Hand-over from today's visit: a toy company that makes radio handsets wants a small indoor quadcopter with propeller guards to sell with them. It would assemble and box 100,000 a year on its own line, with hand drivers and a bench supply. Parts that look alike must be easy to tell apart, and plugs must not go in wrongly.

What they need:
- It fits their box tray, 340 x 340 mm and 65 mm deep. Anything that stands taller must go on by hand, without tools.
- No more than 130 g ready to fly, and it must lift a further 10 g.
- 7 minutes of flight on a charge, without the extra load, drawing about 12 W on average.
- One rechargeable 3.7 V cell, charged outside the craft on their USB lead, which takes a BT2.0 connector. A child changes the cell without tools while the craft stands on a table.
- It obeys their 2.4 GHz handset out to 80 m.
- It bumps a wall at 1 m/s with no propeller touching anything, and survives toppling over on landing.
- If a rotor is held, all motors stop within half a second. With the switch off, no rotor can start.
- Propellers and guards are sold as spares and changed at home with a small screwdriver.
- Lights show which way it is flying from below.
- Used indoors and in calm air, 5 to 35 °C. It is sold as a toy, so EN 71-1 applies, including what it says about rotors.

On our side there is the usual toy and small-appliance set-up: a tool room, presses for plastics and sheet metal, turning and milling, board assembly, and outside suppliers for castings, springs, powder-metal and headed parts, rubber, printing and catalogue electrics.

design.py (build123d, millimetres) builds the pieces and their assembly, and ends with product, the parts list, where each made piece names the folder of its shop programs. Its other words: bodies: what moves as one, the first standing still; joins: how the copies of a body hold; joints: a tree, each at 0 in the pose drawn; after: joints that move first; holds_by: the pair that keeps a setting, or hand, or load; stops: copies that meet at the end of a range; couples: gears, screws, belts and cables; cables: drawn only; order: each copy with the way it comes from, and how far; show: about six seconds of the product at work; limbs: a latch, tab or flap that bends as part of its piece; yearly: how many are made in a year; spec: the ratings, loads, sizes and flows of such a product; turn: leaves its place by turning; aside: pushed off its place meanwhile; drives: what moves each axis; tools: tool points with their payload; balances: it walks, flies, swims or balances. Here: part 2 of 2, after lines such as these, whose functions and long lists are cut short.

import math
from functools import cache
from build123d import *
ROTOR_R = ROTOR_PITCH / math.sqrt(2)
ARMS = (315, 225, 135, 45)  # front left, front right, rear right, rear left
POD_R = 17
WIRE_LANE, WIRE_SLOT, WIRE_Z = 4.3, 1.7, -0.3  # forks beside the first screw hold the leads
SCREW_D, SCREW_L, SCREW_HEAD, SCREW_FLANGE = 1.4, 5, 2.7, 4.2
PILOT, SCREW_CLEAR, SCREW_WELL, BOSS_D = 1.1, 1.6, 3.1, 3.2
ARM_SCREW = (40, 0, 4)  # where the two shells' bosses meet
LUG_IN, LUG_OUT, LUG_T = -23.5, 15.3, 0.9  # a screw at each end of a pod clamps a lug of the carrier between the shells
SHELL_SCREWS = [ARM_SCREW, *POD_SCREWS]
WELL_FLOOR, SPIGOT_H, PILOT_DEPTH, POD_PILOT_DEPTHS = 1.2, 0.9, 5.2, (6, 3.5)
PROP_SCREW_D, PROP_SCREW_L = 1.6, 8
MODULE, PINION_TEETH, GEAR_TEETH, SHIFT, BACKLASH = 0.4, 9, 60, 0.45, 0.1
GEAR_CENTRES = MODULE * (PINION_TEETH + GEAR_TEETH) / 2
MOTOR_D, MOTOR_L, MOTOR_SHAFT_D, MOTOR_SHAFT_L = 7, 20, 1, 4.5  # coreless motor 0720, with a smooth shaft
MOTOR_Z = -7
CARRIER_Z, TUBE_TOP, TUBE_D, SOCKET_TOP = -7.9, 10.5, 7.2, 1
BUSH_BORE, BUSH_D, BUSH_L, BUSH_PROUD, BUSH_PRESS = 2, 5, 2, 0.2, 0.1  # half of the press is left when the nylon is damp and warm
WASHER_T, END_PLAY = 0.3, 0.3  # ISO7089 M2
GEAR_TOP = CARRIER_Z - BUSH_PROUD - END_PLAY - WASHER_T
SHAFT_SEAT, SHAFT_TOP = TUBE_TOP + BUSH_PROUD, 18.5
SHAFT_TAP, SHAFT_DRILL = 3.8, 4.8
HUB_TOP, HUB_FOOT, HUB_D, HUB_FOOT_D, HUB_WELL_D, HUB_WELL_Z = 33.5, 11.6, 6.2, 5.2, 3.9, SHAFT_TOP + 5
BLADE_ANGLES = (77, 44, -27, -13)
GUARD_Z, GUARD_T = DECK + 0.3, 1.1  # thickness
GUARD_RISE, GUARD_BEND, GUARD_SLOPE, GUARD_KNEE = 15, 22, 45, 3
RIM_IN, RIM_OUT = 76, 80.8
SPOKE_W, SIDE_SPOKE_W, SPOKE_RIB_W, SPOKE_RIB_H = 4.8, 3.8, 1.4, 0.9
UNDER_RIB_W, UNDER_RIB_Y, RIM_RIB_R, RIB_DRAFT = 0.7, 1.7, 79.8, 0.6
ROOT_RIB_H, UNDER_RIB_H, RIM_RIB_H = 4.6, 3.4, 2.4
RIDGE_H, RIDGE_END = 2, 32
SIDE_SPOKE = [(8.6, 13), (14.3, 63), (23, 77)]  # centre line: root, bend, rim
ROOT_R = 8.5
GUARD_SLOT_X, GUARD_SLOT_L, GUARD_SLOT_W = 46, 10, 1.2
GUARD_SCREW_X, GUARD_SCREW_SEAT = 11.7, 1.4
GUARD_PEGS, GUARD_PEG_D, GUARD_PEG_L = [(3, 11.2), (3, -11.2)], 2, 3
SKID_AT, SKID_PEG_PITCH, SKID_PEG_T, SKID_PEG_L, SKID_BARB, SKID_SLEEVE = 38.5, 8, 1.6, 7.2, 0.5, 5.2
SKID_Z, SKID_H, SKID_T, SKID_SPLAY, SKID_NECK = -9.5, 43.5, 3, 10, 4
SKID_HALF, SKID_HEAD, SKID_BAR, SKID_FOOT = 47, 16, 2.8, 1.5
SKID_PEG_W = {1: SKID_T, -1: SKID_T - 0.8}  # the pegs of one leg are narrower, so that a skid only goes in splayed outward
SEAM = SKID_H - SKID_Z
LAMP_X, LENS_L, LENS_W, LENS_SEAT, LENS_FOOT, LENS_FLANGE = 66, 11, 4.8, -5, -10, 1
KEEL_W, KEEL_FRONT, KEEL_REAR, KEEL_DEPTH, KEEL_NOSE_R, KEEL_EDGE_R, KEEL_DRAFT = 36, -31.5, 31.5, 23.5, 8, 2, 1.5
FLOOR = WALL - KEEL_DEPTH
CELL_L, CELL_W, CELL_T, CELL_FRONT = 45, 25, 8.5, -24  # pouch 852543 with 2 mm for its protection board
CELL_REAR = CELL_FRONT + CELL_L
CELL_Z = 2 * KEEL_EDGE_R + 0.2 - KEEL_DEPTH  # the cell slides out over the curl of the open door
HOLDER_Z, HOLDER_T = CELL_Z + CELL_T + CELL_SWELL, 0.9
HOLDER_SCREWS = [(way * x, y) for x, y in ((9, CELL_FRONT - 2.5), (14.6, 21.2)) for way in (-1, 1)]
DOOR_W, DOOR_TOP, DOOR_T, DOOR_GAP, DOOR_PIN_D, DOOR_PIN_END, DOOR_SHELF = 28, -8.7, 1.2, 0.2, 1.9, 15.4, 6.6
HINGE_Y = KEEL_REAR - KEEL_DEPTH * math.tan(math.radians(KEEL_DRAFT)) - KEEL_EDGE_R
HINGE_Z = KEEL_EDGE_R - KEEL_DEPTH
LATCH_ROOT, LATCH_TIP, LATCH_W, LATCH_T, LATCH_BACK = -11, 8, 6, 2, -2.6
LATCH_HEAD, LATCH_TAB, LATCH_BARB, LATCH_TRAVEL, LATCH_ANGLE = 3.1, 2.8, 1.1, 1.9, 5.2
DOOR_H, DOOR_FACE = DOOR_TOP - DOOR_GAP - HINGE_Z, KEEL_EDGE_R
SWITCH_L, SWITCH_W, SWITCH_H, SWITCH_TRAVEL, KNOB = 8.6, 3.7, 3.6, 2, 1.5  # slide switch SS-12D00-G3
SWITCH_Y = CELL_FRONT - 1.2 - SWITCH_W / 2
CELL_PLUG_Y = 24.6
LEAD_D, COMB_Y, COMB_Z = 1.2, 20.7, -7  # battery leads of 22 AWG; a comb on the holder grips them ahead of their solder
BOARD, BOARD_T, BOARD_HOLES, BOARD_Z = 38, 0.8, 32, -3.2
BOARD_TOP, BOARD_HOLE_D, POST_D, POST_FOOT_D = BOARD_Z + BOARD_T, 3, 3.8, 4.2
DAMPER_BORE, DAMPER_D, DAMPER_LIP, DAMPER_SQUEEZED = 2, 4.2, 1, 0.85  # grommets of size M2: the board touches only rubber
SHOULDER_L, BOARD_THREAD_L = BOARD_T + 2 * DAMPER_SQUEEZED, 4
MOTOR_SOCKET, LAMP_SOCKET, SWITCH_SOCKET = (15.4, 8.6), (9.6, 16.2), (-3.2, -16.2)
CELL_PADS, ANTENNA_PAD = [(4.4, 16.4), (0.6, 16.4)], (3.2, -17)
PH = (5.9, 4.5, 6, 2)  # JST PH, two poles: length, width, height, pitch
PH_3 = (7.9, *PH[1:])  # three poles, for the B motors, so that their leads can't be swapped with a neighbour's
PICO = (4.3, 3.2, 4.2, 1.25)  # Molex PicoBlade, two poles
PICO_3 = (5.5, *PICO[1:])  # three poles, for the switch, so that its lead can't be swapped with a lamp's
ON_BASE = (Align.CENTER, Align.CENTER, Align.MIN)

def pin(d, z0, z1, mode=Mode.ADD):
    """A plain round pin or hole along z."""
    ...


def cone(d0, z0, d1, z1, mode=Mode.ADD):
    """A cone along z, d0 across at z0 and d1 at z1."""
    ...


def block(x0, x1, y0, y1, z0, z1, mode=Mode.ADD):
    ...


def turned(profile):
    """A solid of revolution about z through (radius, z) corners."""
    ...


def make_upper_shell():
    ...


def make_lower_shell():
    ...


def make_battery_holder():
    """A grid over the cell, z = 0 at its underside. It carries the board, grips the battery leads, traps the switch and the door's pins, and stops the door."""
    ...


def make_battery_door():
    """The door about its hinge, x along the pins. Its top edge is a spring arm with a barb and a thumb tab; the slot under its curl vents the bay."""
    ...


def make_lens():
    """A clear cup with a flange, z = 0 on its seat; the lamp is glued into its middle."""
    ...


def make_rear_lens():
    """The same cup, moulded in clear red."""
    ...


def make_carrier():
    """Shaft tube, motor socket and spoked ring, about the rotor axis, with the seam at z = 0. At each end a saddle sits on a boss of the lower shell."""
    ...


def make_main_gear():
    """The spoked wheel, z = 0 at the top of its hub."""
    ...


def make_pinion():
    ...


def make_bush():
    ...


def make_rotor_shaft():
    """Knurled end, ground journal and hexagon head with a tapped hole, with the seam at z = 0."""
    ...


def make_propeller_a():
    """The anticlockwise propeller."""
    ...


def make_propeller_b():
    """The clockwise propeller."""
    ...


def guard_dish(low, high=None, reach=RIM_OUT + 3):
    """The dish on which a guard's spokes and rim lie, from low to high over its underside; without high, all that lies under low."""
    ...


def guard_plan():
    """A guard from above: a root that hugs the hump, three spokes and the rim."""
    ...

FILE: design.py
def rim_rib_area(spoke, rim):
    """What a line along the side spokes and the rim encloses; it lies so far outside the middle of their ribs."""
    root, bend, end = (Vector(p) for p in SIDE_SPOKE)
    inner, outer = ((b - a).normalized() for a, b in ((root, bend), (bend, end)))
    foot, far = root - inner * 4 - Vector(spoke / inner.Y, 0), end + outer * 10 - Vector(spoke / outer.Y, 0)
    knee = bend + (inner + outer).normalized().rotate(Axis.Z, 90) * spoke
    with BuildSketch() as area:
        Polygon((foot.X, 0), (2 * RIM_OUT, 0), (2 * RIM_OUT, far.Y), far, knee, foot, align=None)
        Circle(RIM_RIB_R + rim, mode=Mode.INTERSECT)
        for at, r in ((end, 6), (bend, 26)):
            fillet(area.vertices().sort_by_distance(at)[0], r + spoke)
        mirror(about=Plane.XZ)
    return area.sketch


def guard_ribs():
    """Two ribs under the middle spoke, and one that runs under both side spokes and the rim; they are deepest beside the pod."""
    half, lean, height = UNDER_RIB_W / 2, math.tan(math.radians(RIB_DRAFT)), GUARD_RISE + ROOT_RIB_H + 1
    foot, head = Plane.XY.offset(-ROOT_RIB_H - 0.1), Plane.XY.offset(height - ROOT_RIB_H - 0.1)
    at_rim = half - (GUARD_RISE + ROOT_RIB_H - RIM_RIB_H) * lean
    with BuildPart() as depth:
        with BuildSketch(Plane.XZ):
            with BuildLine():
                low, top = GUARD_RISE - RIM_RIB_H, GUARD_RISE + 2
                edge = FilletPolyline((POD_R - 5.5, 0.2), (POD_R - 1.2, -1.4), (POD_R + 0.5, -ROOT_RIB_H), (RIM_IN - 14.5, -UNDER_RIB_H),
                                      (RIM_IN + 1.5, low), (RIM_OUT + 1, low), radius=[2, 1.5, GUARD_BEND + UNDER_RIB_H, 1])
                Polyline(edge @ 1, (RIM_OUT + 1, top), (POD_R - 5.5, top), edge @ 0)
            make_face()
        revolve(axis=Axis.Z)
    with BuildPart() as ribs:
        extrude(head * rim_rib_area(half + height * lean, at_rim + height * lean), amount=height, dir=(0, 0, -1), taper=RIB_DRAFT)
        extrude(foot * rim_rib_area(-half, -at_rim), amount=height + 1, dir=(0, 0, 1), taper=RIB_DRAFT, mode=Mode.SUBTRACT)
        with BuildSketch(head), Locations(*[((ROOT_R + RIM_RIB_R) / 2, way * UNDER_RIB_Y) for way in (-1, 1)]):
            Rectangle(RIM_RIB_R - ROOT_R, UNDER_RIB_W + 2 * height * lean)
        extrude(amount=-height, taper=RIB_DRAFT)
        add(depth.part, rotation=(0, 0, 180), mode=Mode.INTERSECT)
        add(guard_dish(GUARD_T / 2), mode=Mode.INTERSECT)
    return ribs.part


def guard_ridges():
    """Ridges on the root: they run from the side spokes round the hump to the screw's boss, and on along the middle spoke."""
    root, bend, _ = (Vector(p) for p in SIDE_SPOKE)
    along = (bend - root).normalized()
    with BuildSketch(Plane.XY.offset(GUARD_T / 2)) as plan:
        with BuildLine():
            FilletPolyline(root + along * (RIDGE_END - root.length), root - along * 4, (GUARD_SCREW_X - 0.6, 1.6), radius=8)
        trace(line_width=SPOKE_RIB_W)
        Polygon((ROOT_R + 0.8, 0), (RIDGE_END, 0), (RIDGE_END, SPOKE_RIB_W / 2 - 0.1), (POD_R + 8, SPOKE_RIB_W / 2 + 0.1), (GUARD_SCREW_X + 1, 2.6), (ROOT_R + 0.8, 2.6), align=None)
        mirror(about=Plane.XZ)
    with BuildPart() as ridges:
        extrude(plan.sketch, amount=RIDGE_H + 1, dir=(0, 0, 1))
        add(turned([(0, 0), (RIDGE_END, 0), (RIDGE_END, GUARD_T - 0.1), (POD_R + 1, GUARD_T + RIDGE_H), (0, GUARD_T + RIDGE_H)]), rotation=(0, 0, 180), mode=Mode.INTERSECT)
    return ridges.part


@cache
def make_guard():
    """About the rotor axis, z = 0 on its seat."""
    with BuildPart() as spine:
        block(POD_R, RIM_IN - 2.5, -SPOKE_RIB_W / 2, SPOKE_RIB_W / 2, 0, 2 * GUARD_RISE)
        add(guard_dish(GUARD_T / 2, GUARD_T + SPOKE_RIB_H), mode=Mode.INTERSECT)
    with BuildPart() as guard:
        extrude(Pos(0, 0, -1) * guard_plan(), amount=2 * GUARD_RISE, dir=(0, 0, 1))
        add(guard_dish(0, GUARD_T), mode=Mode.INTERSECT)
        upright = [face for face in guard.faces() if abs(face.normal_at().Z) < 0.01]
        top = [edge for face in guard.faces() if face.normal_at().Z > 0.1 for edge in face.edges()]
        fillet([edge for face in upright for edge in face.edges() if edge in top], 0.6)
        add([spine.part, guard_ridges(), guard_ribs()])
        with Locations((GUARD_SLOT_X, 0)):
            block(-GUARD_SLOT_L / 2, GUARD_SLOT_L / 2, -1, 1, GUARD_T, GUARD_T + 2, Mode.SUBTRACT)
            block(-GUARD_SLOT_L / 2, GUARD_SLOT_L / 2, -GUARD_SLOT_W / 2, GUARD_SLOT_W / 2, -1, GUARD_T + 1, Mode.SUBTRACT)
        with Locations((GUARD_SCREW_X, 0)):
            pin(SCREW_WELL, GUARD_SCREW_SEAT, GUARD_T + RIDGE_H, Mode.SUBTRACT)
            pin(SCREW_CLEAR, -1, GUARD_SCREW_SEAT, Mode.SUBTRACT)
        with Locations(*GUARD_PEGS):
            pin(GUARD_PEG_D, 0.4 - GUARD_PEG_L, 0.5)
            cone(GUARD_PEG_D, 0.4 - GUARD_PEG_L, GUARD_PEG_D - 0.6, -GUARD_PEG_L)
    return guard.part


def skid_sheet(inner, outer):
    """The splayed sheet in which a skid lies, from inner to outer along x."""
    drop = SKID_H + 30
    splay = (drop - SKID_NECK) * math.tan(math.radians(SKID_SPLAY))
    with BuildPart() as sheet:
        with BuildSketch(Plane.XZ):
            Polygon((inner, 30), (inner, -SKID_NECK), (inner + splay, -drop), (outer + splay, -drop), (outer, -SKID_NECK), (outer, 30), align=None)
        extrude(amount=2 * SKID_HALF, both=True)
    return sheet.part


def skid_peg(width):
    """A barbed peg, whose ramp lets go at a firm pull."""
    face = SKID_PEG_T / 2
    with BuildPart() as peg:
        with BuildSketch(Plane.XZ):
            Polygon((-face, -1), (face, -1), (face, SKID_SLEEVE), (face + SKID_BARB, SKID_SLEEVE + 0.4), (face - 0.4, SKID_PEG_L), (0.2 - face, SKID_PEG_L),
                    (-face, SKID_SLEEVE), align=None)
        extrude(amount=width / 2, both=True)
    return peg.part


@cache
def make_skid():
    """A bow along y, z = 0 on its seats. Each leg ends in two pegs."""
    bar, head_in, head_out = SKID_FOOT - SKID_H, SKID_AT - SKID_HEAD / 2, SKID_AT + SKID_HEAD / 2
    with BuildSketch() as side:
        with BuildLine():
            leg_out = ThreePointArc((head_out, 0), (SKID_HALF + 1, -14), (SKID_HALF - 0.5, bar + 11))
            corner_out = TangentArc(leg_out @ 1, (SKID_HALF - 13, bar), tangent=leg_out % 1)
            leg_in = ThreePointArc((head_in, -3), (SKID_AT + 1.5, -14), (SKID_HALF - 4.3, bar + 11.5))
            corner_in = RadiusArc(leg_in @ 1, (SKID_HALF - 13, bar + SKID_BAR), 8.5)
            Polyline(corner_out @ 1, (0, bar), (0, bar + SKID_BAR), corner_in @ 1)
            Polyline(leg_in @ 0, (head_in, 0), leg_out @ 0)
        make_face()
        with Locations((SKID_HALF - 18, -SKID_H)):
            RectangleRounded(10, SKID_FOOT + 2, 1, align=(Align.CENTER, Align.MIN))
        mirror(about=Plane.YZ)
    with BuildPart() as pockets:
        with BuildSketch(Plane.YZ):
            Polygon((head_in + 4.5, -2), (head_out - 1.2, -2), (SKID_HALF - 0.5, -14), (SKID_HALF - 1, -24), (SKID_AT + 4, -13), (SKID_AT + 0.5, -7.5), align=None)
            mirror(about=Plane.YZ)
        extrude(amount=20, both=True)
        add(skid_sheet(0, SKID_T), mode=Mode.INTERSECT)
    with BuildPart() as skid:
        extrude(Plane.YZ * side.sketch, amount=20, both=True)
        add(skid_sheet(-SKID_T / 2, SKID_T / 2), mode=Mode.INTERSECT)
        seats = skid.faces().group_by(Axis.Z)[-1].edges()
        sides = [edge for face in skid.faces() if abs(face.normal_at().X) > 0.9 for edge in face.edges()]
        fillet([edge for edge in sides if sides.count(edge) == 1 and edge not in seats and edge.center().Z > bar + 0.01], 0.6)
        add(pockets.part, mode=Mode.SUBTRACT)
        for leg, width in SKID_PEG_W.items():
            with Locations((0, leg * SKID_AT)), PolarLocations(SKID_PEG_PITCH / 2, 2, 90):
                add(skid_peg(width))
    return skid.part


def make_flight_board():
    with BuildPart() as board:
        with BuildSketch():
            RectangleRounded(BOARD, BOARD, 2)
            with GridLocations(BOARD_HOLES, BOARD_HOLES, 2, 2):
                Circle(BOARD_HOLE_D / 2, mode=Mode.SUBTRACT)
        extrude(amount=BOARD_T)
    return board.part


# ---------------------------------------------------------------- Bought parts
def make_motor_can():
    """Can and brush cap of a 7 x 20 coreless motor, z = 0 at its front face, the shaft toward -z."""
    with BuildPart() as can:
        pin(MOTOR_D, 0, MOTOR_L - 1.5)
        chamfer(can.edges().sort_by(Axis.Z)[0], 0.3)
        pin(MOTOR_D - 0.4, MOTOR_L - 1.5, MOTOR_L)
        pin(2.6, -0.6, 0)
        pin(MOTOR_SHAFT_D + 0.04, -0.6, MOTOR_L - 2.9, Mode.SUBTRACT)
        pin(5.8, 1.4, MOTOR_L - 3.9, Mode.SUBTRACT)
    return can.part


def make_motor_rotor():
    with BuildPart() as rotor:
        pin(MOTOR_SHAFT_D, -MOTOR_SHAFT_L, MOTOR_L - 3)
        pin(5.4, 1.5, MOTOR_L - 4)
    return rotor.part


def pan_screw(d, length, head_d, head_h, point):
    with BuildPart() as screw:
        add(turned([(0, -length), (d / 2 - point / 2, -length), (d / 2, point - length), (d / 2, 0), (head_d / 2, 0), (head_d / 2, head_h / 2),
                    (head_d / 3, head_h), (0, head_h)]))
        with BuildSketch(Plane.XY.offset(head_h)):  # cross recess
            Rectangle(head_d / 2, d / 4)
            Rectangle(d / 4, head_d / 2)
        extrude(amount=-0.6 * head_h, mode=Mode.SUBTRACT)
    return screw.part


def make_tapping_screw():
    return pan_screw(SCREW_D, SCREW_L, SCREW_HEAD, 1.15, 1.1)


def make_board_screw():
    with BuildPart() as screw:
        add(pan_screw(SCREW_D, SHOULDER_L + BOARD_THREAD_L, SCREW_HEAD, 1.15, 1.1))
        pin(SCREW_FLANGE, 0, 0.4)
        pin(DAMPER_BORE, -SHOULDER_L, 0)
    return screw.part


def make_propeller_screw():
    return pan_screw(PROP_SCREW_D, PROP_SCREW_L, 3.2, 1.3, 0.2)


def make_thrust_washer():
    with BuildPart() as washer:
        pin(5, 0, WASHER_T)
        pin(2.2, 0, WASHER_T, Mode.SUBTRACT)
    return washer.part


def make_damper():
    """A grommet, drawn free, z = 0 at the board's underside; the screw squeezes both its lips."""
    with BuildPart() as grommet:
        pin(DAMPER_D, -DAMPER_LIP, 0)
        pin(DAMPER_D, BOARD_T, BOARD_T + DAMPER_LIP)
        pin(BOARD_HOLE_D, 0, BOARD_T)
        chamfer([grommet.edges().sort_by(Axis.Z)[end] for end in (0, -1)], 0.3)
        pin(DAMPER_BORE, -DAMPER_LIP, BOARD_T + DAMPER_LIP, Mode.SUBTRACT)
    return grommet.part


def make_lamp():
    with BuildPart() as lamp:
        pin(3, 1, 5.15)
        fillet(lamp.edges().sort_by(Axis.Z)[-1], 1.4)
        pin(3.8, 0, 1)
        for way in (-1, 1):
            block(way * 1, way * 1.5, -0.25, 0.25, -4, 0)
    return lamp.part


def make_battery():
    with BuildPart() as cell:
        Box(CELL_W, CELL_L, CELL_T, align=(Align.CENTER, Align.MIN, Align.MIN))
        fillet(cell.edges().filter_by(Axis.Y), 1.5)
    return cell.part


def make_switch_case():
    with BuildPart() as case:
        Box(SWITCH_L, SWITCH_W, SWITCH_H, align=ON_BASE)
        block(-2 - SWITCH_TRAVEL / 2, 2 + SWITCH_TRAVEL / 2, -1.25, 1.25, 0.4, 2.4, Mode.SUBTRACT)
        block(-(KNOB + SWITCH_TRAVEL) / 2 - 0.2, (KNOB + SWITCH_TRAVEL) / 2 + 0.2, -0.85, 0.85, 0, 0.4, Mode.SUBTRACT)
        with Locations((0, 0, SWITCH_H)), GridLocations(2.5, 0, 3, 1):
            Box(0.5, 0.4, 2.5, align=ON_BASE)
    return case.part


def make_switch_slider():
    with BuildPart() as slider:
        block(-2, 2, -1.2, 1.2, 0.4, 2.4)
        block(-KNOB / 2, KNOB / 2, -KNOB / 2, KNOB / 2, -3, 0.4)
    return slider.part


def socket(length, width, height, pitch):
    """An upright socket with a slot for its plug's key."""
    with BuildPart() as housing:
        Box(length, width, height, align=ON_BASE)
        block(0.5 - length / 2, length / 2 - 0.5, 0.5 - width / 2, width / 2 - 0.5, 1.2, height, Mode.SUBTRACT)
        block(-pitch / 2, pitch / 2, 0, width, 2, height, Mode.SUBTRACT)
    return housing.part


def plug(length, width, height, pitch, grip=1):
    """Its plug, a light push fit."""
    with BuildPart() as housing:
        block(0.48 - length / 2, length / 2 - 0.48, 0.48 - width / 2, width / 2 - 0.48, 1.2, height)
        block(-pitch / 2 + 0.1, pitch / 2 - 0.1, 0, width / 2, 2.2, height)
        block(-length / 2, length / 2, -width / 2 + 0.5, width / 2, height, height + grip)
    return housing.part


def make_motor_socket():
    return socket(*PH)


def make_motor_plug():
    return plug(*PH)


def make_wide_motor_socket():
    return socket(*PH_3)


def make_wide_motor_plug():
    return plug(*PH_3)


def make_small_socket():
    return socket(*PICO)


def make_small_plug():
    return plug(*PICO)


def make_switch_socket():
    return socket(*PICO_3)


def make_switch_plug():
    return plug(*PICO_3)


BT, BT_GRIP = (5.6, 3.4, 6, 2), 4  # housing of the battery connector BT2.0


def make_battery_socket():
    return socket(*BT)


def make_battery_plug():
    return plug(*BT, BT_GRIP)


# ---------------------------------------------------------------- Places
AIRFRAME = Location((0, 0, SEAM))
ROTORS = ("front left", "front right", "rear right", "rear left")
QUADRANTS = ((1, -1), (-1, -1), (-1, 1), (1, 1))
ARM = [AIRFRAME * Location((0, 0, 0), angle) for angle in ARMS]
POD = [arm * Location((ROTOR_R, 0, 0)) for arm in ARM]
HUB = [Location(pod.position, angle) for pod, angle in zip(POD, BLADE_ANGLES)]
MOTOR = [pod * Location((-GEAR_CENTRES, 0, MOTOR_Z)) for pod in POD]
BOARD_POSTS = [(x * BOARD_HOLES / 2, y * BOARD_HOLES / 2) for x, y in QUADRANTS]
MOTOR_SOCKETS = [AIRFRAME * Location((x * MOTOR_SOCKET[0], y * MOTOR_SOCKET[1], BOARD_TOP), 90 * x) for x, y in QUADRANTS]
SMALL_SOCKETS = [AIRFRAME * Location((x * LAMP_SOCKET[0], y * LAMP_SOCKET[1], BOARD_TOP), 90 + 90 * y) for x, y in QUADRANTS]
SWITCH_PLUG = AIRFRAME * Location((*SWITCH_SOCKET, BOARD_TOP))
SWITCH = AIRFRAME * Location((0, SWITCH_Y, FLOOR))
CELL_PLUG = AIRFRAME * Location(Plane(((BT[2] + BT_GRIP) / 2, CELL_PLUG_Y, CELL_Z + BT[1] / 2), x_dir=(0, 1, 0), z_dir=(-1, 0, 0)))
DOOR = AIRFRAME * Location((0, HINGE_Y, HINGE_Z))
UPSIDE_DOWN = (180, 0, 0)

if __name__ == "__main__":
    guard, skid, lens, lamp, carrier, bush = make_guard(), make_skid(), make_lens(), make_lamp(), make_carrier(), make_bush()
    shaft, washer, gear, pinion = make_rotor_shaft(), make_thrust_washer(), make_main_gear(), make_pinion()
    can, motor_rotor, screw, damper = make_motor_can(), make_motor_rotor(), make_tapping_screw(), make_damper()
    propeller_a, propeller_b, propeller_screw, board_screw = make_propeller_a(), make_propeller_b(), make_propeller_screw(), make_board_screw()
    motor_socket, motor_plug, small_socket, small_plug = make_motor_socket(), make_motor_plug(), make_small_socket(), make_small_plug()
    wide_socket, wide_plug, rear_lens = make_wide_motor_socket(), make_wide_motor_plug(), make_rear_lens()
    assembly = Compound(children=[
        AIRFRAME * make_lower_shell(),  # Lower shell-1
        AIRFRAME * make_upper_shell(),  # Upper shell-1
        AIRFRAME * Location((0, 0, HOLDER_Z)) * make_battery_holder(),  # Battery holder-1
        DOOR * make_battery_door(),  # Battery door-1
        AIRFRAME * Location((0, CELL_FRONT, CELL_Z)) * make_battery(),  # Battery-1
        CELL_PLUG * make_battery_socket(),  # Battery socket-1
        CELL_PLUG * make_battery_plug(),  # Battery plug-1
        SWITCH * make_switch_case(),  # Switch case-1
        SWITCH * Location((-SWITCH_TRAVEL / 2, 0, 0)) * make_switch_slider(),  # Switch slider-1
        AIRFRAME * Location((0, 0, BOARD_Z)) * make_flight_board(),  # Flight board-1
        *[AIRFRAME * Location((x, y, BOARD_Z)) * damper for x, y in BOARD_POSTS],  # Damper
        *[place * wide_socket for place in MOTOR_SOCKETS[0::2]],  # Motor B socket
        *[place * motor_socket for place in MOTOR_SOCKETS[1::2]],  # Motor A socket
        *[place * wide_plug for place in MOTOR_SOCKETS[0::2]],  # Motor B plug
        *[place * motor_plug for place in MOTOR_SOCKETS[1::2]],  # Motor A plug
        *[place * small_socket for place in SMALL_SOCKETS],  # Small socket
        *[place * small_plug for place in SMALL_SOCKETS],  # Small plug
        SWITCH_PLUG * make_switch_socket(),  # Switch socket-1
        SWITCH_PLUG * make_switch_plug(),  # Switch plug-1
        *[arm * Location((LAMP_X, 0, LENS_SEAT)) * lens for arm in ARM[:2]],  # Lens
        *[arm * Location((LAMP_X, 0, LENS_SEAT)) * rear_lens for arm in ARM[2:]],  # Rear lens
        *[arm * Location((LAMP_X, 0, LENS_SEAT + LENS_FLANGE + 1), UPSIDE_DOWN) * lamp for arm in ARM],  # Lamp
        *[pod * carrier for pod in POD],  # Carrier
        *[pod * Location((0, 0, z)) * bush for z in (CARRIER_Z - BUSH_PROUD, SHAFT_SEAT - BUSH_L) for pod in POD],  # Bush
        *[place * can for place in MOTOR[0::2]],  # Motor B can
        *[place * motor_rotor for place in MOTOR[0::2]],  # Motor B rotor
        *[place * can for place in MOTOR[1::2]],  # Motor A can
        *[place * motor_rotor for place in MOTOR[1::2]],  # Motor A rotor
        *[place * Location((0, 0, -MOTOR_SHAFT_L)) * pinion for place in MOTOR],  # Pinion
        *[pod * Location((0, 0, GEAR_TOP), 180 / GEAR_TEETH) * gear for pod in POD],  # Main gear
        *[pod * Location((0, 0, GEAR_TOP)) * washer for pod in POD],  # Thrust washer
        *[hub * shaft for hub in HUB],  # Rotor shaft
        *[hub * propeller_b for hub in HUB[0::2]],  # Propeller B
        *[hub * propeller_a for hub in HUB[1::2]],  # Propeller A
        *[hub * Location((0, 0, HUB_WELL_Z)) * propeller_screw for hub in HUB],  # Propeller screw
        *[pod * Location((0, 0, GUARD_Z)) * guard for pod in POD],  # Guard
        *[pod * Location((GUARD_SCREW_X, 0, GUARD_Z + GUARD_SCREW_SEAT)) * screw for pod in POD],  # Guard screw
        *[AIRFRAME * Location((way * SKID_AT, 0, SKID_Z), 90 - 90 * way) * skid for way in (1, -1)],  # Skid
        *[arm * Location((x, y, z - WELL_FLOOR), UPSIDE_DOWN) * screw for arm in ARM for x, y, z in SHELL_SCREWS],  # Shell screw
        *[AIRFRAME * Location((x, y, HOLDER_Z + HOLDER_T)) * screw for x, y in HOLDER_SCREWS],  # Holder screw
        *[AIRFRAME * Location((x, y, BOARD_TOP + DAMPER_SQUEEZED)) * board_screw for x, y in BOARD_POSTS],  # Board screw
    ])


# ---------------------------------------------------------------- The product
def point(place, *at):
    return [round(v, 2) for v in (place * Location(at or (0, 0, 0))).position]


def copies(name, count=4):
    return [f"{name}-{k + 1}" for k in range(count)]


def paired(name, k):
    """The copy on rotor k of a piece that comes in two hands: B on the clockwise rotors, A on the others."""
    return f"{name.format('BA'[k % 2])}-{k // 2 + 1}"


def wire(d, colour, *way):
    """A lead through (place, point, direction)."""
    return {"d": d, "finish": f"{colour} plastic", "through": [
        ["frame", point(place, *at), [round(b - a, 2) for a, b in zip(point(place), point(place, *to))]] for place, at, to in way]}


def arm_wires(k):
    """The motor's pair runs along one side of arm k, the lamp's pair along the other."""
    arm, pod, hand, fork = ARM[k], POD[k], -QUADRANTS[k][0] * QUADRANTS[k][1], ARM_SCREW[0]
    pole = PH[3] / (1 + k % 2)  # a B motor's pair takes the outer two of three poles
    leads = []
    for lane, colour in zip((-hand, hand), (("red", "blue"), ("white", "black"))[k % 2]):
        y = hand * (2.6 + 0.45 * lane)
        leads.append(wire(0.7, colour, (pod, (-GEAR_CENTRES - 3.2, hand * lane * 0.8, MOTOR_Z + MOTOR_L - 0.8), (-1, 0, -1.2)),
                          (pod, (-GEAR_CENTRES - 4.7, hand * (1.2 + lane * 0.6), 7.5), (-0.3, 0.3 * hand, -1)),
                          (arm, (ROTOR_R + LUG_IN, y + 0.6 * hand, 2), (-1, 0.15 * hand, -0.3)), (arm, (58, y + hand, -1.5), (-1, 0, 0)),
                          (arm, (fork, hand * (WIRE_LANE + 0.4 * lane), WIRE_Z), (-1, 0, 0.1)), (arm, (28, y + hand * 2.2, 4), (-1, 0, 0.7)),
                          (MOTOR_SOCKETS[k], (lane * hand * pole, -2.5, PH[2] + 3.5), (0, 1, 0)),
                          (MOTOR_SOCKETS[k], (lane * hand * pole, 0, PH[2] + 1), (0, 0, -1))))
    for lane, colour in zip((hand, -hand), ("red", "black")):
        y = -hand * (3.4 + 0.45 * lane)
        leads.append(wire(0.6, colour, (arm, (LAMP_X + lane * 1.25, 0, LENS_SEAT + LENS_FLANGE + 5), (-0.3, -0.5 * hand, 1)),
                          (arm, (LAMP_X - 4 + lane, y, 3.8), (-1, -0.15 * hand, 0)), (arm, (52, y - hand * 0.8, 0), (-1, 0, -0.15)),
                          (arm, (fork, -hand * (WIRE_LANE + 0.4 * lane), WIRE_Z), (-1, 0, 0.1)), (arm, (28, y - hand * 1.3, 3), (-1, 0, 0.5)),
                          (SMALL_SOCKETS[k], (-lane * hand * PICO[3] / 2, -2.2, PICO[2] + 3.2), (0, 1, 0)),
                          (SMALL_SOCKETS[k], (-lane * hand * PICO[3] / 2, 0, PICO[2] + 1), (0, 0, -1))))
    return leads


def body_wires():
    """The antenna, the switch's pair and the two battery pigtails. These are long enough to be mated outside the door: the cell's
    folds once behind the cell, and the board's lies in a loop under the upper shell."""
    leads = [wire(0.6, "yellow", (AIRFRAME, (*ANTENNA_PAD, BOARD_TOP), (0, 0, 1)), (AIRFRAME, (5, -22, 2), (0.3, -1, 0)),
                  (AIRFRAME, (1, -28.5, 2), (-1, -0.1, 0)), (AIRFRAME, (-14, -29.7, 1), (-1, -0.1, 0)))]
    for lane, colour, pad in zip((1, -1), ("red", "black"), CELL_PADS):
        y, near = CELL_PLUG_Y + lane * BT[3] / 2, CELL_PLUG_Y - 1.5 + lane * 0.7
        leads += [wire(0.6, "red", (SWITCH, (1.25 * (lane + 1), 0, SWITCH_H + 2.5), (-0.1, 0, 1)), (AIRFRAME, (lane - 1, SWITCH_Y + 2.5, 1), (-0.2, 0.3, 1)),
                       (AIRFRAME, (lane - 2.8, -19.8, 6), (0, 1, 0)), (SWITCH_PLUG, (lane * PICO_3[3], 0, PICO_3[2] + 1), (0, 0, -1))),
                  wire(LEAD_D, colour, (AIRFRAME, (8 + lane * 1.2, CELL_REAR, HOLDER_Z - 2.5), (-1, 0.8, 0.2)), (AIRFRAME, (0, near, HOLDER_Z - 0.6), (-1, 0, 0.1)),
                       (AIRFRAME, (-7, near + 0.3, HOLDER_Z - 0.1), (-1, 0.1, 0)), (AIRFRAME, (-10.8, y - 0.5, HOLDER_Z - 3.8), (0, 0.1, -1)),
                       (AIRFRAME, (-7, y, CELL_Z + BT[1] / 2), (1, 0, 0)), (CELL_PLUG, (lane * BT[3] / 2, 0, BT[2] + BT_GRIP), (0, 0, -1))),
                  wire(LEAD_D, colour, (CELL_PLUG, (lane * BT[3] / 2, 0, 0), (0, 0, -1)), (AIRFRAME, (11, y, -11.5), (0, 0, 1)),
                       (AIRFRAME, (8, y, -2), (-0.6, 0, 1)), (AIRFRAME, (-1.5, y + 0.4, 3), (-1, 0, 0)), (AIRFRAME, (-6.2, y + 0.8, -1.8), (0, 0, -1)),
                       (AIRFRAME, (pad[0] - 3.2 - lane * 0.7, y + 0.6, COMB_Z + 0.6), (1, -0.15, -0.25)), (AIRFRAME, (pad[0], COMB_Y, COMB_Z), (0, -1, 0)),
                       (AIRFRAME, (*pad, BOARD_Z), (0, 0, 1)))]
    return leads


def put(names, way=(0, 0, 1), travel=30):
    return {"put": [names] if isinstance(names, str) else names, "from": list(way), "travel": travel}


DOWN, REAR = (0, 0, -1), (0, 1, 0)
DOOR_OPEN = {name: [0, 2, -DOOR_H - 10] for name in ("Battery door-1", "latch")}  # well below the keel, and clear of its floor's edge on the way


def drive_steps(k):
    """One drive is built aside: bushes, shaft, washer and gear, then the motor with its pinion."""
    n, motor = k + 1, [paired("Motor {} can", k), paired("Motor {} rotor", k)]
    return [{"group": f"motor {n}", "steps": [{"put": motor}, put(f"Pinion-{n}", DOWN, 8)]},
            {"group": f"drive {n}", "steps": [{"put": [f"Carrier-{n}"]}, put(f"Bush-{n}", DOWN, 6), put(f"Bush-{n + 4}", travel=6), put(f"Rotor shaft-{n}"),
                                              put(f"Thrust washer-{n}", DOWN, 8), put(f"Main gear-{n}", DOWN, 8), put(f"@motor {n}")]},
            put(f"@drive {n}")]


def spin(turns, seconds):
    return {"move": {f"{name} rotor": 360 * n * (-1, 1)[k % 2] for k, (name, n) in enumerate(zip(ROTORS, turns))}, "seconds": seconds, "steady": True}


def made(folder, material, finish="white plastic"):
    return {"folder": folder, "material": material, "finish": finish}


def bought(name, finish, grams, material="PA6"):
    return {"bought": name, "finish": finish, "material": material, "grams": grams}


MOTOR_NAME = "coreless DC motor 7 x 20, 3.7 V 6 W, "
SWITCH_NAME = "slide switch SS-12D00-G3, 0.5 A, with detent"
TAPPING = {"bought": f"TAPPING {SCREW_D}x{SCREW_L}"}
BOARD_SOCKETS, BOARD_PLUGS = ([*(paired(f"Motor {{}} {half}", k) for k in range(4)), *copies(f"Small {half}"), f"Switch {half}-1"] for half in ("socket", "plug"))
RATIO = GEAR_TEETH / PINION_TEETH
MOTOR_RATED, MOTOR_PEAK, MESH_EFFICIENCY, TOP_RPM = 0.00055, 0.00085, 0.9, 6100  # N m at 1.1 A and at 1.7 A

product = {
    "name": "Toy quadcopter with propeller guards",
    "yearly": 100000,
    "pieces": {
        "Upper shell": made("upper_shell", "ABS"),
        "Lower shell": made("lower_shell", "ABS"),
        "Battery holder": made("battery_holder", "ABS"),
        "Battery door": made("battery_door", "ABS"),
        "Lens": made("lens", "PS", "clear"),
        "Rear lens": made("rear_lens", "PS", "red plastic"),
        "Carrier": made("carrier", "PA6", "black plastic"),
        "Main gear": made("main_gear", "PA6"),
        "Pinion": made("pinion", "acetal (POM)"),
        "Bush": made("bush", "sintered bronze", "bronze"),
        "Rotor shaft": {**made("rotor_shaft", "bolt steel 23MnB4", "steel"),
                        "threads": [{"male": False, "d": PROP_SCREW_D, "pitch": 0.35, "from": [0, 0, SHAFT_TOP], "to": [0, 0, SHAFT_TOP - SHAFT_TAP]}]},
        "Propeller A": made("propeller_a", "PP"),
        "Propeller B": made("propeller_b", "PP"),
        "Guard": made("guard", "PP"),
        "Skid": made("skid", "PP"),
        "Flight board": made("flight_board", "FR4", "green"),
        "Motor A can": bought(MOTOR_NAME + "white and black leads", "steel", 3.1, "steel DC01"),
        "Motor A rotor": bought(MOTOR_NAME + "white and black leads", "copper", 0.6, "stainless steel 420"),
        "Motor B can": bought(MOTOR_NAME + "red and blue leads", "steel", 3.1, "steel DC01"),
        "Motor B rotor": bought(MOTOR_NAME + "red and blue leads", "copper", 0.6, "stainless steel 420"),
        "Battery": bought("lithium polymer battery 852543, 3.7 V 500 mAh 25 C, with protection board and thermistor, 45 long", "aluminium", 14, "aluminium 1050-H14"),
        "Battery plug": bought("plug BT2.0, 2 poles, 9 A", "white plastic", 0.15),
        "Battery socket": bought("socket BT2.0, 2 poles, 9 A", "white plastic", 0.15),
        "Switch case": bought(SWITCH_NAME, "steel", 0.25, "steel DC01"),
        "Switch slider": bought(SWITCH_NAME, "black plastic", 0.03),
        "Motor A socket": bought("socket JST B2B-PH-K, 2 poles, 2 A", "white plastic", 0.1),
        "Motor B socket": bought("socket JST B3B-PH-K, 3 poles, 2 A", "white plastic", 0.13),
        "Motor A plug": bought("plug JST PHR-2, 2 poles, 2 A", "red plastic", 0.06),
        "Motor B plug": bought("plug JST PHR-3, 3 poles, 2 A", "red plastic", 0.08),
        "Small socket": bought("socket Molex PicoBlade 53047-0210, 2 poles, 1 A", "white plastic", 0.04),
        "Small plug": bought("plug Molex PicoBlade 51021-0200, 2 poles, 1 A", "white plastic", 0.02),
        "Switch socket": bought("socket Molex PicoBlade 53047-0310, 3 poles, 1 A", "white plastic", 0.05),
        "Switch plug": bought("plug Molex PicoBlade 51021-0300, 3 poles, 1 A", "white plastic", 0.03),
        "Lamp": {"bought": "LED 3"},
        "Damper": bought("anti-vibration grommet M2 for a 3 mm hole", "black rubber", 0.03, "silicone"),
        "Thrust washer": {"bought": "ISO7089 M2"},
        "Propeller screw": {"bought": f"ISO7045 M{PROP_SCREW_D}x{PROP_SCREW_L}"},
        "Shell screw": TAPPING, "Guard screw": TAPPING, "Holder screw": TAPPING,
        "Board screw": {**bought(f"washer-head tapping screw {SCREW_D} x {BOARD_THREAD_L} with a shoulder {DAMPER_BORE} x {SHOULDER_L:g}", "zinc steel", 0.16, "cold-heading steel C10C"),
                        "threads": [{"male": True, "d": SCREW_D, "pitch": -0.5, "from": [0, 0, -SHOULDER_L], "to": [0, 0, -SHOULDER_L - BOARD_THREAD_L]}]},
    },
    "bodies": {
        "frame": ["Lower shell-1"],
        **{f"{name} rotor": [paired("Propeller {}", k), *(f"{piece}-{k + 1}" for piece in ("Rotor shaft", "Main gear", "Thrust washer", "Propeller screw"))]
           for k, name in enumerate(ROTORS)},
        **{f"{name} armature": [paired("Motor {} rotor", k), f"Pinion-{k + 1}"] for k, name in enumerate(ROTORS)},
        "door": ["Battery door-1"],
        "slider": ["Switch slider-1"],
    },
    "joins": [
        *([f"Bush-{k + 1}", f"Carrier-{k % 4 + 1}", "press"] for k in range(8)),
        *([paired("Motor {} can", k), f"Carrier-{k + 1}", "press"] for k in range(4)),
        *([f"Pinion-{k + 1}", paired("Motor {} rotor", k), "press"] for k in range(4)),
        *([a, b, "press"] for a, b in zip(copies("Main gear"), copies("Rotor shaft"))),
        *([a, b, "glue"] for a, b in zip(copies("Lamp"), copies("Lens", 2) + copies("Rear lens", 2))),
        *([name, "Lower shell-1", "snap"] for name in copies("Skid", 2)),
        *([a, b, "glue"] for a, b in zip(copies("Propeller screw"), copies("Rotor shaft"))),  # a locking patch on the thread, which a driver undoes
        *([name, "Flight board-1", "solder"] for name in BOARD_SOCKETS),
        *([a, a.replace("plug", "socket"), "press"] for a in [*BOARD_PLUGS, "Battery plug-1"]),  # held by their contacts
        ["Battery socket-1", "Lower shell-1", "rests"],
    ],
    "joints": [
        *({"name": f"{name} rotor", "type": "hinge", "on": "frame", "moves": f"{name} rotor", "at": point(pod), "axis": [0, 0, 1]} for name, pod in zip(ROTORS, POD)),
        *({"name": f"{name} motor", "type": "hinge", "on": "frame", "moves": f"{name} armature", "at": point(motor), "axis": [0, 0, 1]} for name, motor in zip(ROTORS, MOTOR)),
        {"name": "door", "type": "hinge", "on": "frame", "moves": "door", "at": point(DOOR), "axis": [-1, 0, 0], "range": [0, 180],
         "after": {"latch": LATCH_ANGLE}, "holds_by": ["Battery door-1", "Lower shell-1"]},
        {"name": "switch", "type": "slide", "on": "frame", "moves": "slider", "at": point(SWITCH), "axis": [1, 0, 0], "range": [0, SWITCH_TRAVEL],
         "holds_by": ["Switch slider-1", "Switch case-1"]},
    ],
    "limbs": [{"name": "latch", "of": "Battery door-1", "box": [[LATCH_ROOT + 0.2, LATCH_BACK - 0.2, DOOR_H - LATCH_HEAD - 0.1], [LATCH_TIP + 0.3, 6, DOOR_H + 2]],
               "at": point(DOOR, LATCH_ROOT + 0.2, DOOR_FACE - DOOR_T / 2, DOOR_H - LATCH_T / 2), "axis": [0, 1, 0], "range": [0, LATCH_ANGLE]}],

    "stops": [*({"joint": "switch", "at": at, "between": ["Switch slider-1", "Switch case-1"]} for at in (0, SWITCH_TRAVEL)),
              {"joint": "door", "at": 0, "between": ["Battery door-1", "Battery holder-1"]},
              {"joint": "door", "at": 180, "between": ["Battery door-1", "Lower shell-1"]}],
    "couples": [{"follows": f"{name} motor", "drive": f"{name} rotor", "ratio": -RATIO, "between": [f"Pinion-{k + 1}", f"Main gear-{k + 1}"]} for k, name in enumerate(ROTORS)],
    "drives": [{"joint": f"{name} rotor", "by": [paired("Motor {} can", k), paired("Motor {} rotor", k)], "rated": round(MOTOR_RATED * RATIO * MESH_EFFICIENCY, 4),
                "peak": round(MOTOR_PEAK * RATIO * MESH_EFFICIENCY, 4), "speed": 6 * TOP_RPM, "brake": False} for k, name in enumerate(ROTORS)],
    "tools": [{"on": "Lower shell-1", "at": [0, 0, SEAM - KEEL_DEPTH], "payload_kg": 0.01}],
    "balances": True,
    # Rails: VBAT, 3.7 V from the cell by the BT2.0 plug and the thick red and black leads, 3.9 A in hover at 118 g and 7 A at full throttle.
    #   The cell's protection board is the fuse against a short; the cell is taken out and charged on its own lead.
    #   +3V0, 3.0 V and 60 mA from the regulator U4, which the slide switch feeds by its two leads and the three-pole J10 when its knob stands at +x.
    # Motors: front left Q1 and J1, front right Q2 and J2, rear right Q3 and J3, rear left Q4 and J4; each hangs on VBAT, takes 1.7 A at
    #   full throttle and 4 A if blocked, has a flywheel diode and is reached by the pair along one side of its arm.
    #   All four return through the main switch Q6 and the shunt R20.
    #   J1 and J3 have three poles, the middle one empty, so that neighbouring motors can't be swapped.
    # Lamps: J5 to J8, white, 10 mA each, switched together by Q5, reached by the pair along the other side of each arm.
    # Sensors: the inertial sensor U2, the cell's divider and the shunt with its amplifier U5 are on the board; the yellow wire, 31 mm long and free at its end, is the antenna of the radio U3.
    # Stop: the slide switch also drives the gate of Q6, so with it off the motors have no return, whatever Q1 to Q4 do.
    #   Should Q6 fail short, Q1 to Q4 still block: a resistor from gate to source holds each shut while the controller has no supply.
    #   A blocked rotor adds 0.46 V to the 1.36 V that U5 gives at full throttle; the controller then stops all motors within 0.3 s, as it does on a lost signal.
    # There are no brakes, encoders or fans.
    "cables": [*(lead for k in range(4) for lead in arm_wires(k)), *body_wires()],
    "order": [
        {"put": ["Lower shell-1"]},
        {"put": ["Battery door-1"], "turn": {"at": point(DOOR), "axis": [1, 0, 0], "angle": 20}, "path": [[0, 0, 1.2], [0, -0.8, 0], [0, 0, 30]]},
        put(["Switch case-1", "Switch slider-1"]),
        put("Battery holder-1"),
        put(copies("Holder screw")),
        put(copies("Lens", 2) + copies("Rear lens", 2)),
        put(copies("Lamp")),
        *(step for k in range(4) for step in drive_steps(k)),
        # The board comes with its battery pigtail soldered on; the pigtail is pressed into the comb, and its socket hangs out of the open door
        {"group": "board", "steps": [{"put": ["Flight board-1"]}, put(BOARD_SOCKETS, travel=10), put(copies("Damper"), travel=6)]},
        put("@board"),
        put(copies("Board screw")),
        put(BOARD_PLUGS, travel=10),
        put("Upper shell-1", travel=40),
        put(copies("Shell screw", 12), DOWN, 20),
        put(copies("Guard")),
        put(copies("Guard screw")),
        put(copies("Propeller A", 2) + copies("Propeller B", 2)),
        put(copies("Propeller screw")),
        put(copies("Skid", 2), DOWN, 12),
        # As at every change of the cell: it slides in through the open door, and the plug is mated outside and tucked in behind it
        {**put("Battery-1", REAR, 60), "aside": DOOR_OPEN},
        {"group": "battery lead", "steps": [{"put": ["Battery socket-1"]}, put("Battery plug-1", (-1, 0, 0), 8)]},
        {**put("@battery lead", REAR, 15), "aside": DOOR_OPEN},
    ],
    "show": [
        {"move": {"switch": SWITCH_TRAVEL}, "seconds": 0.4},
        {"light": True, "seconds": 0.6},
        spin((0.5, 0.5, 0.5, 0.5), 0.8),  # arm
        spin((3, 3, 3, 3), 1.5),
        spin((5, 5, 6, 6), 1.4),
        spin((8, 7, 9, 8), 1.4),
    ],
    "spec": {"grams": 104, "size": [306, 306, 87], "volts": 3.7, "watts": 12, "run_hours": 0.12},
}
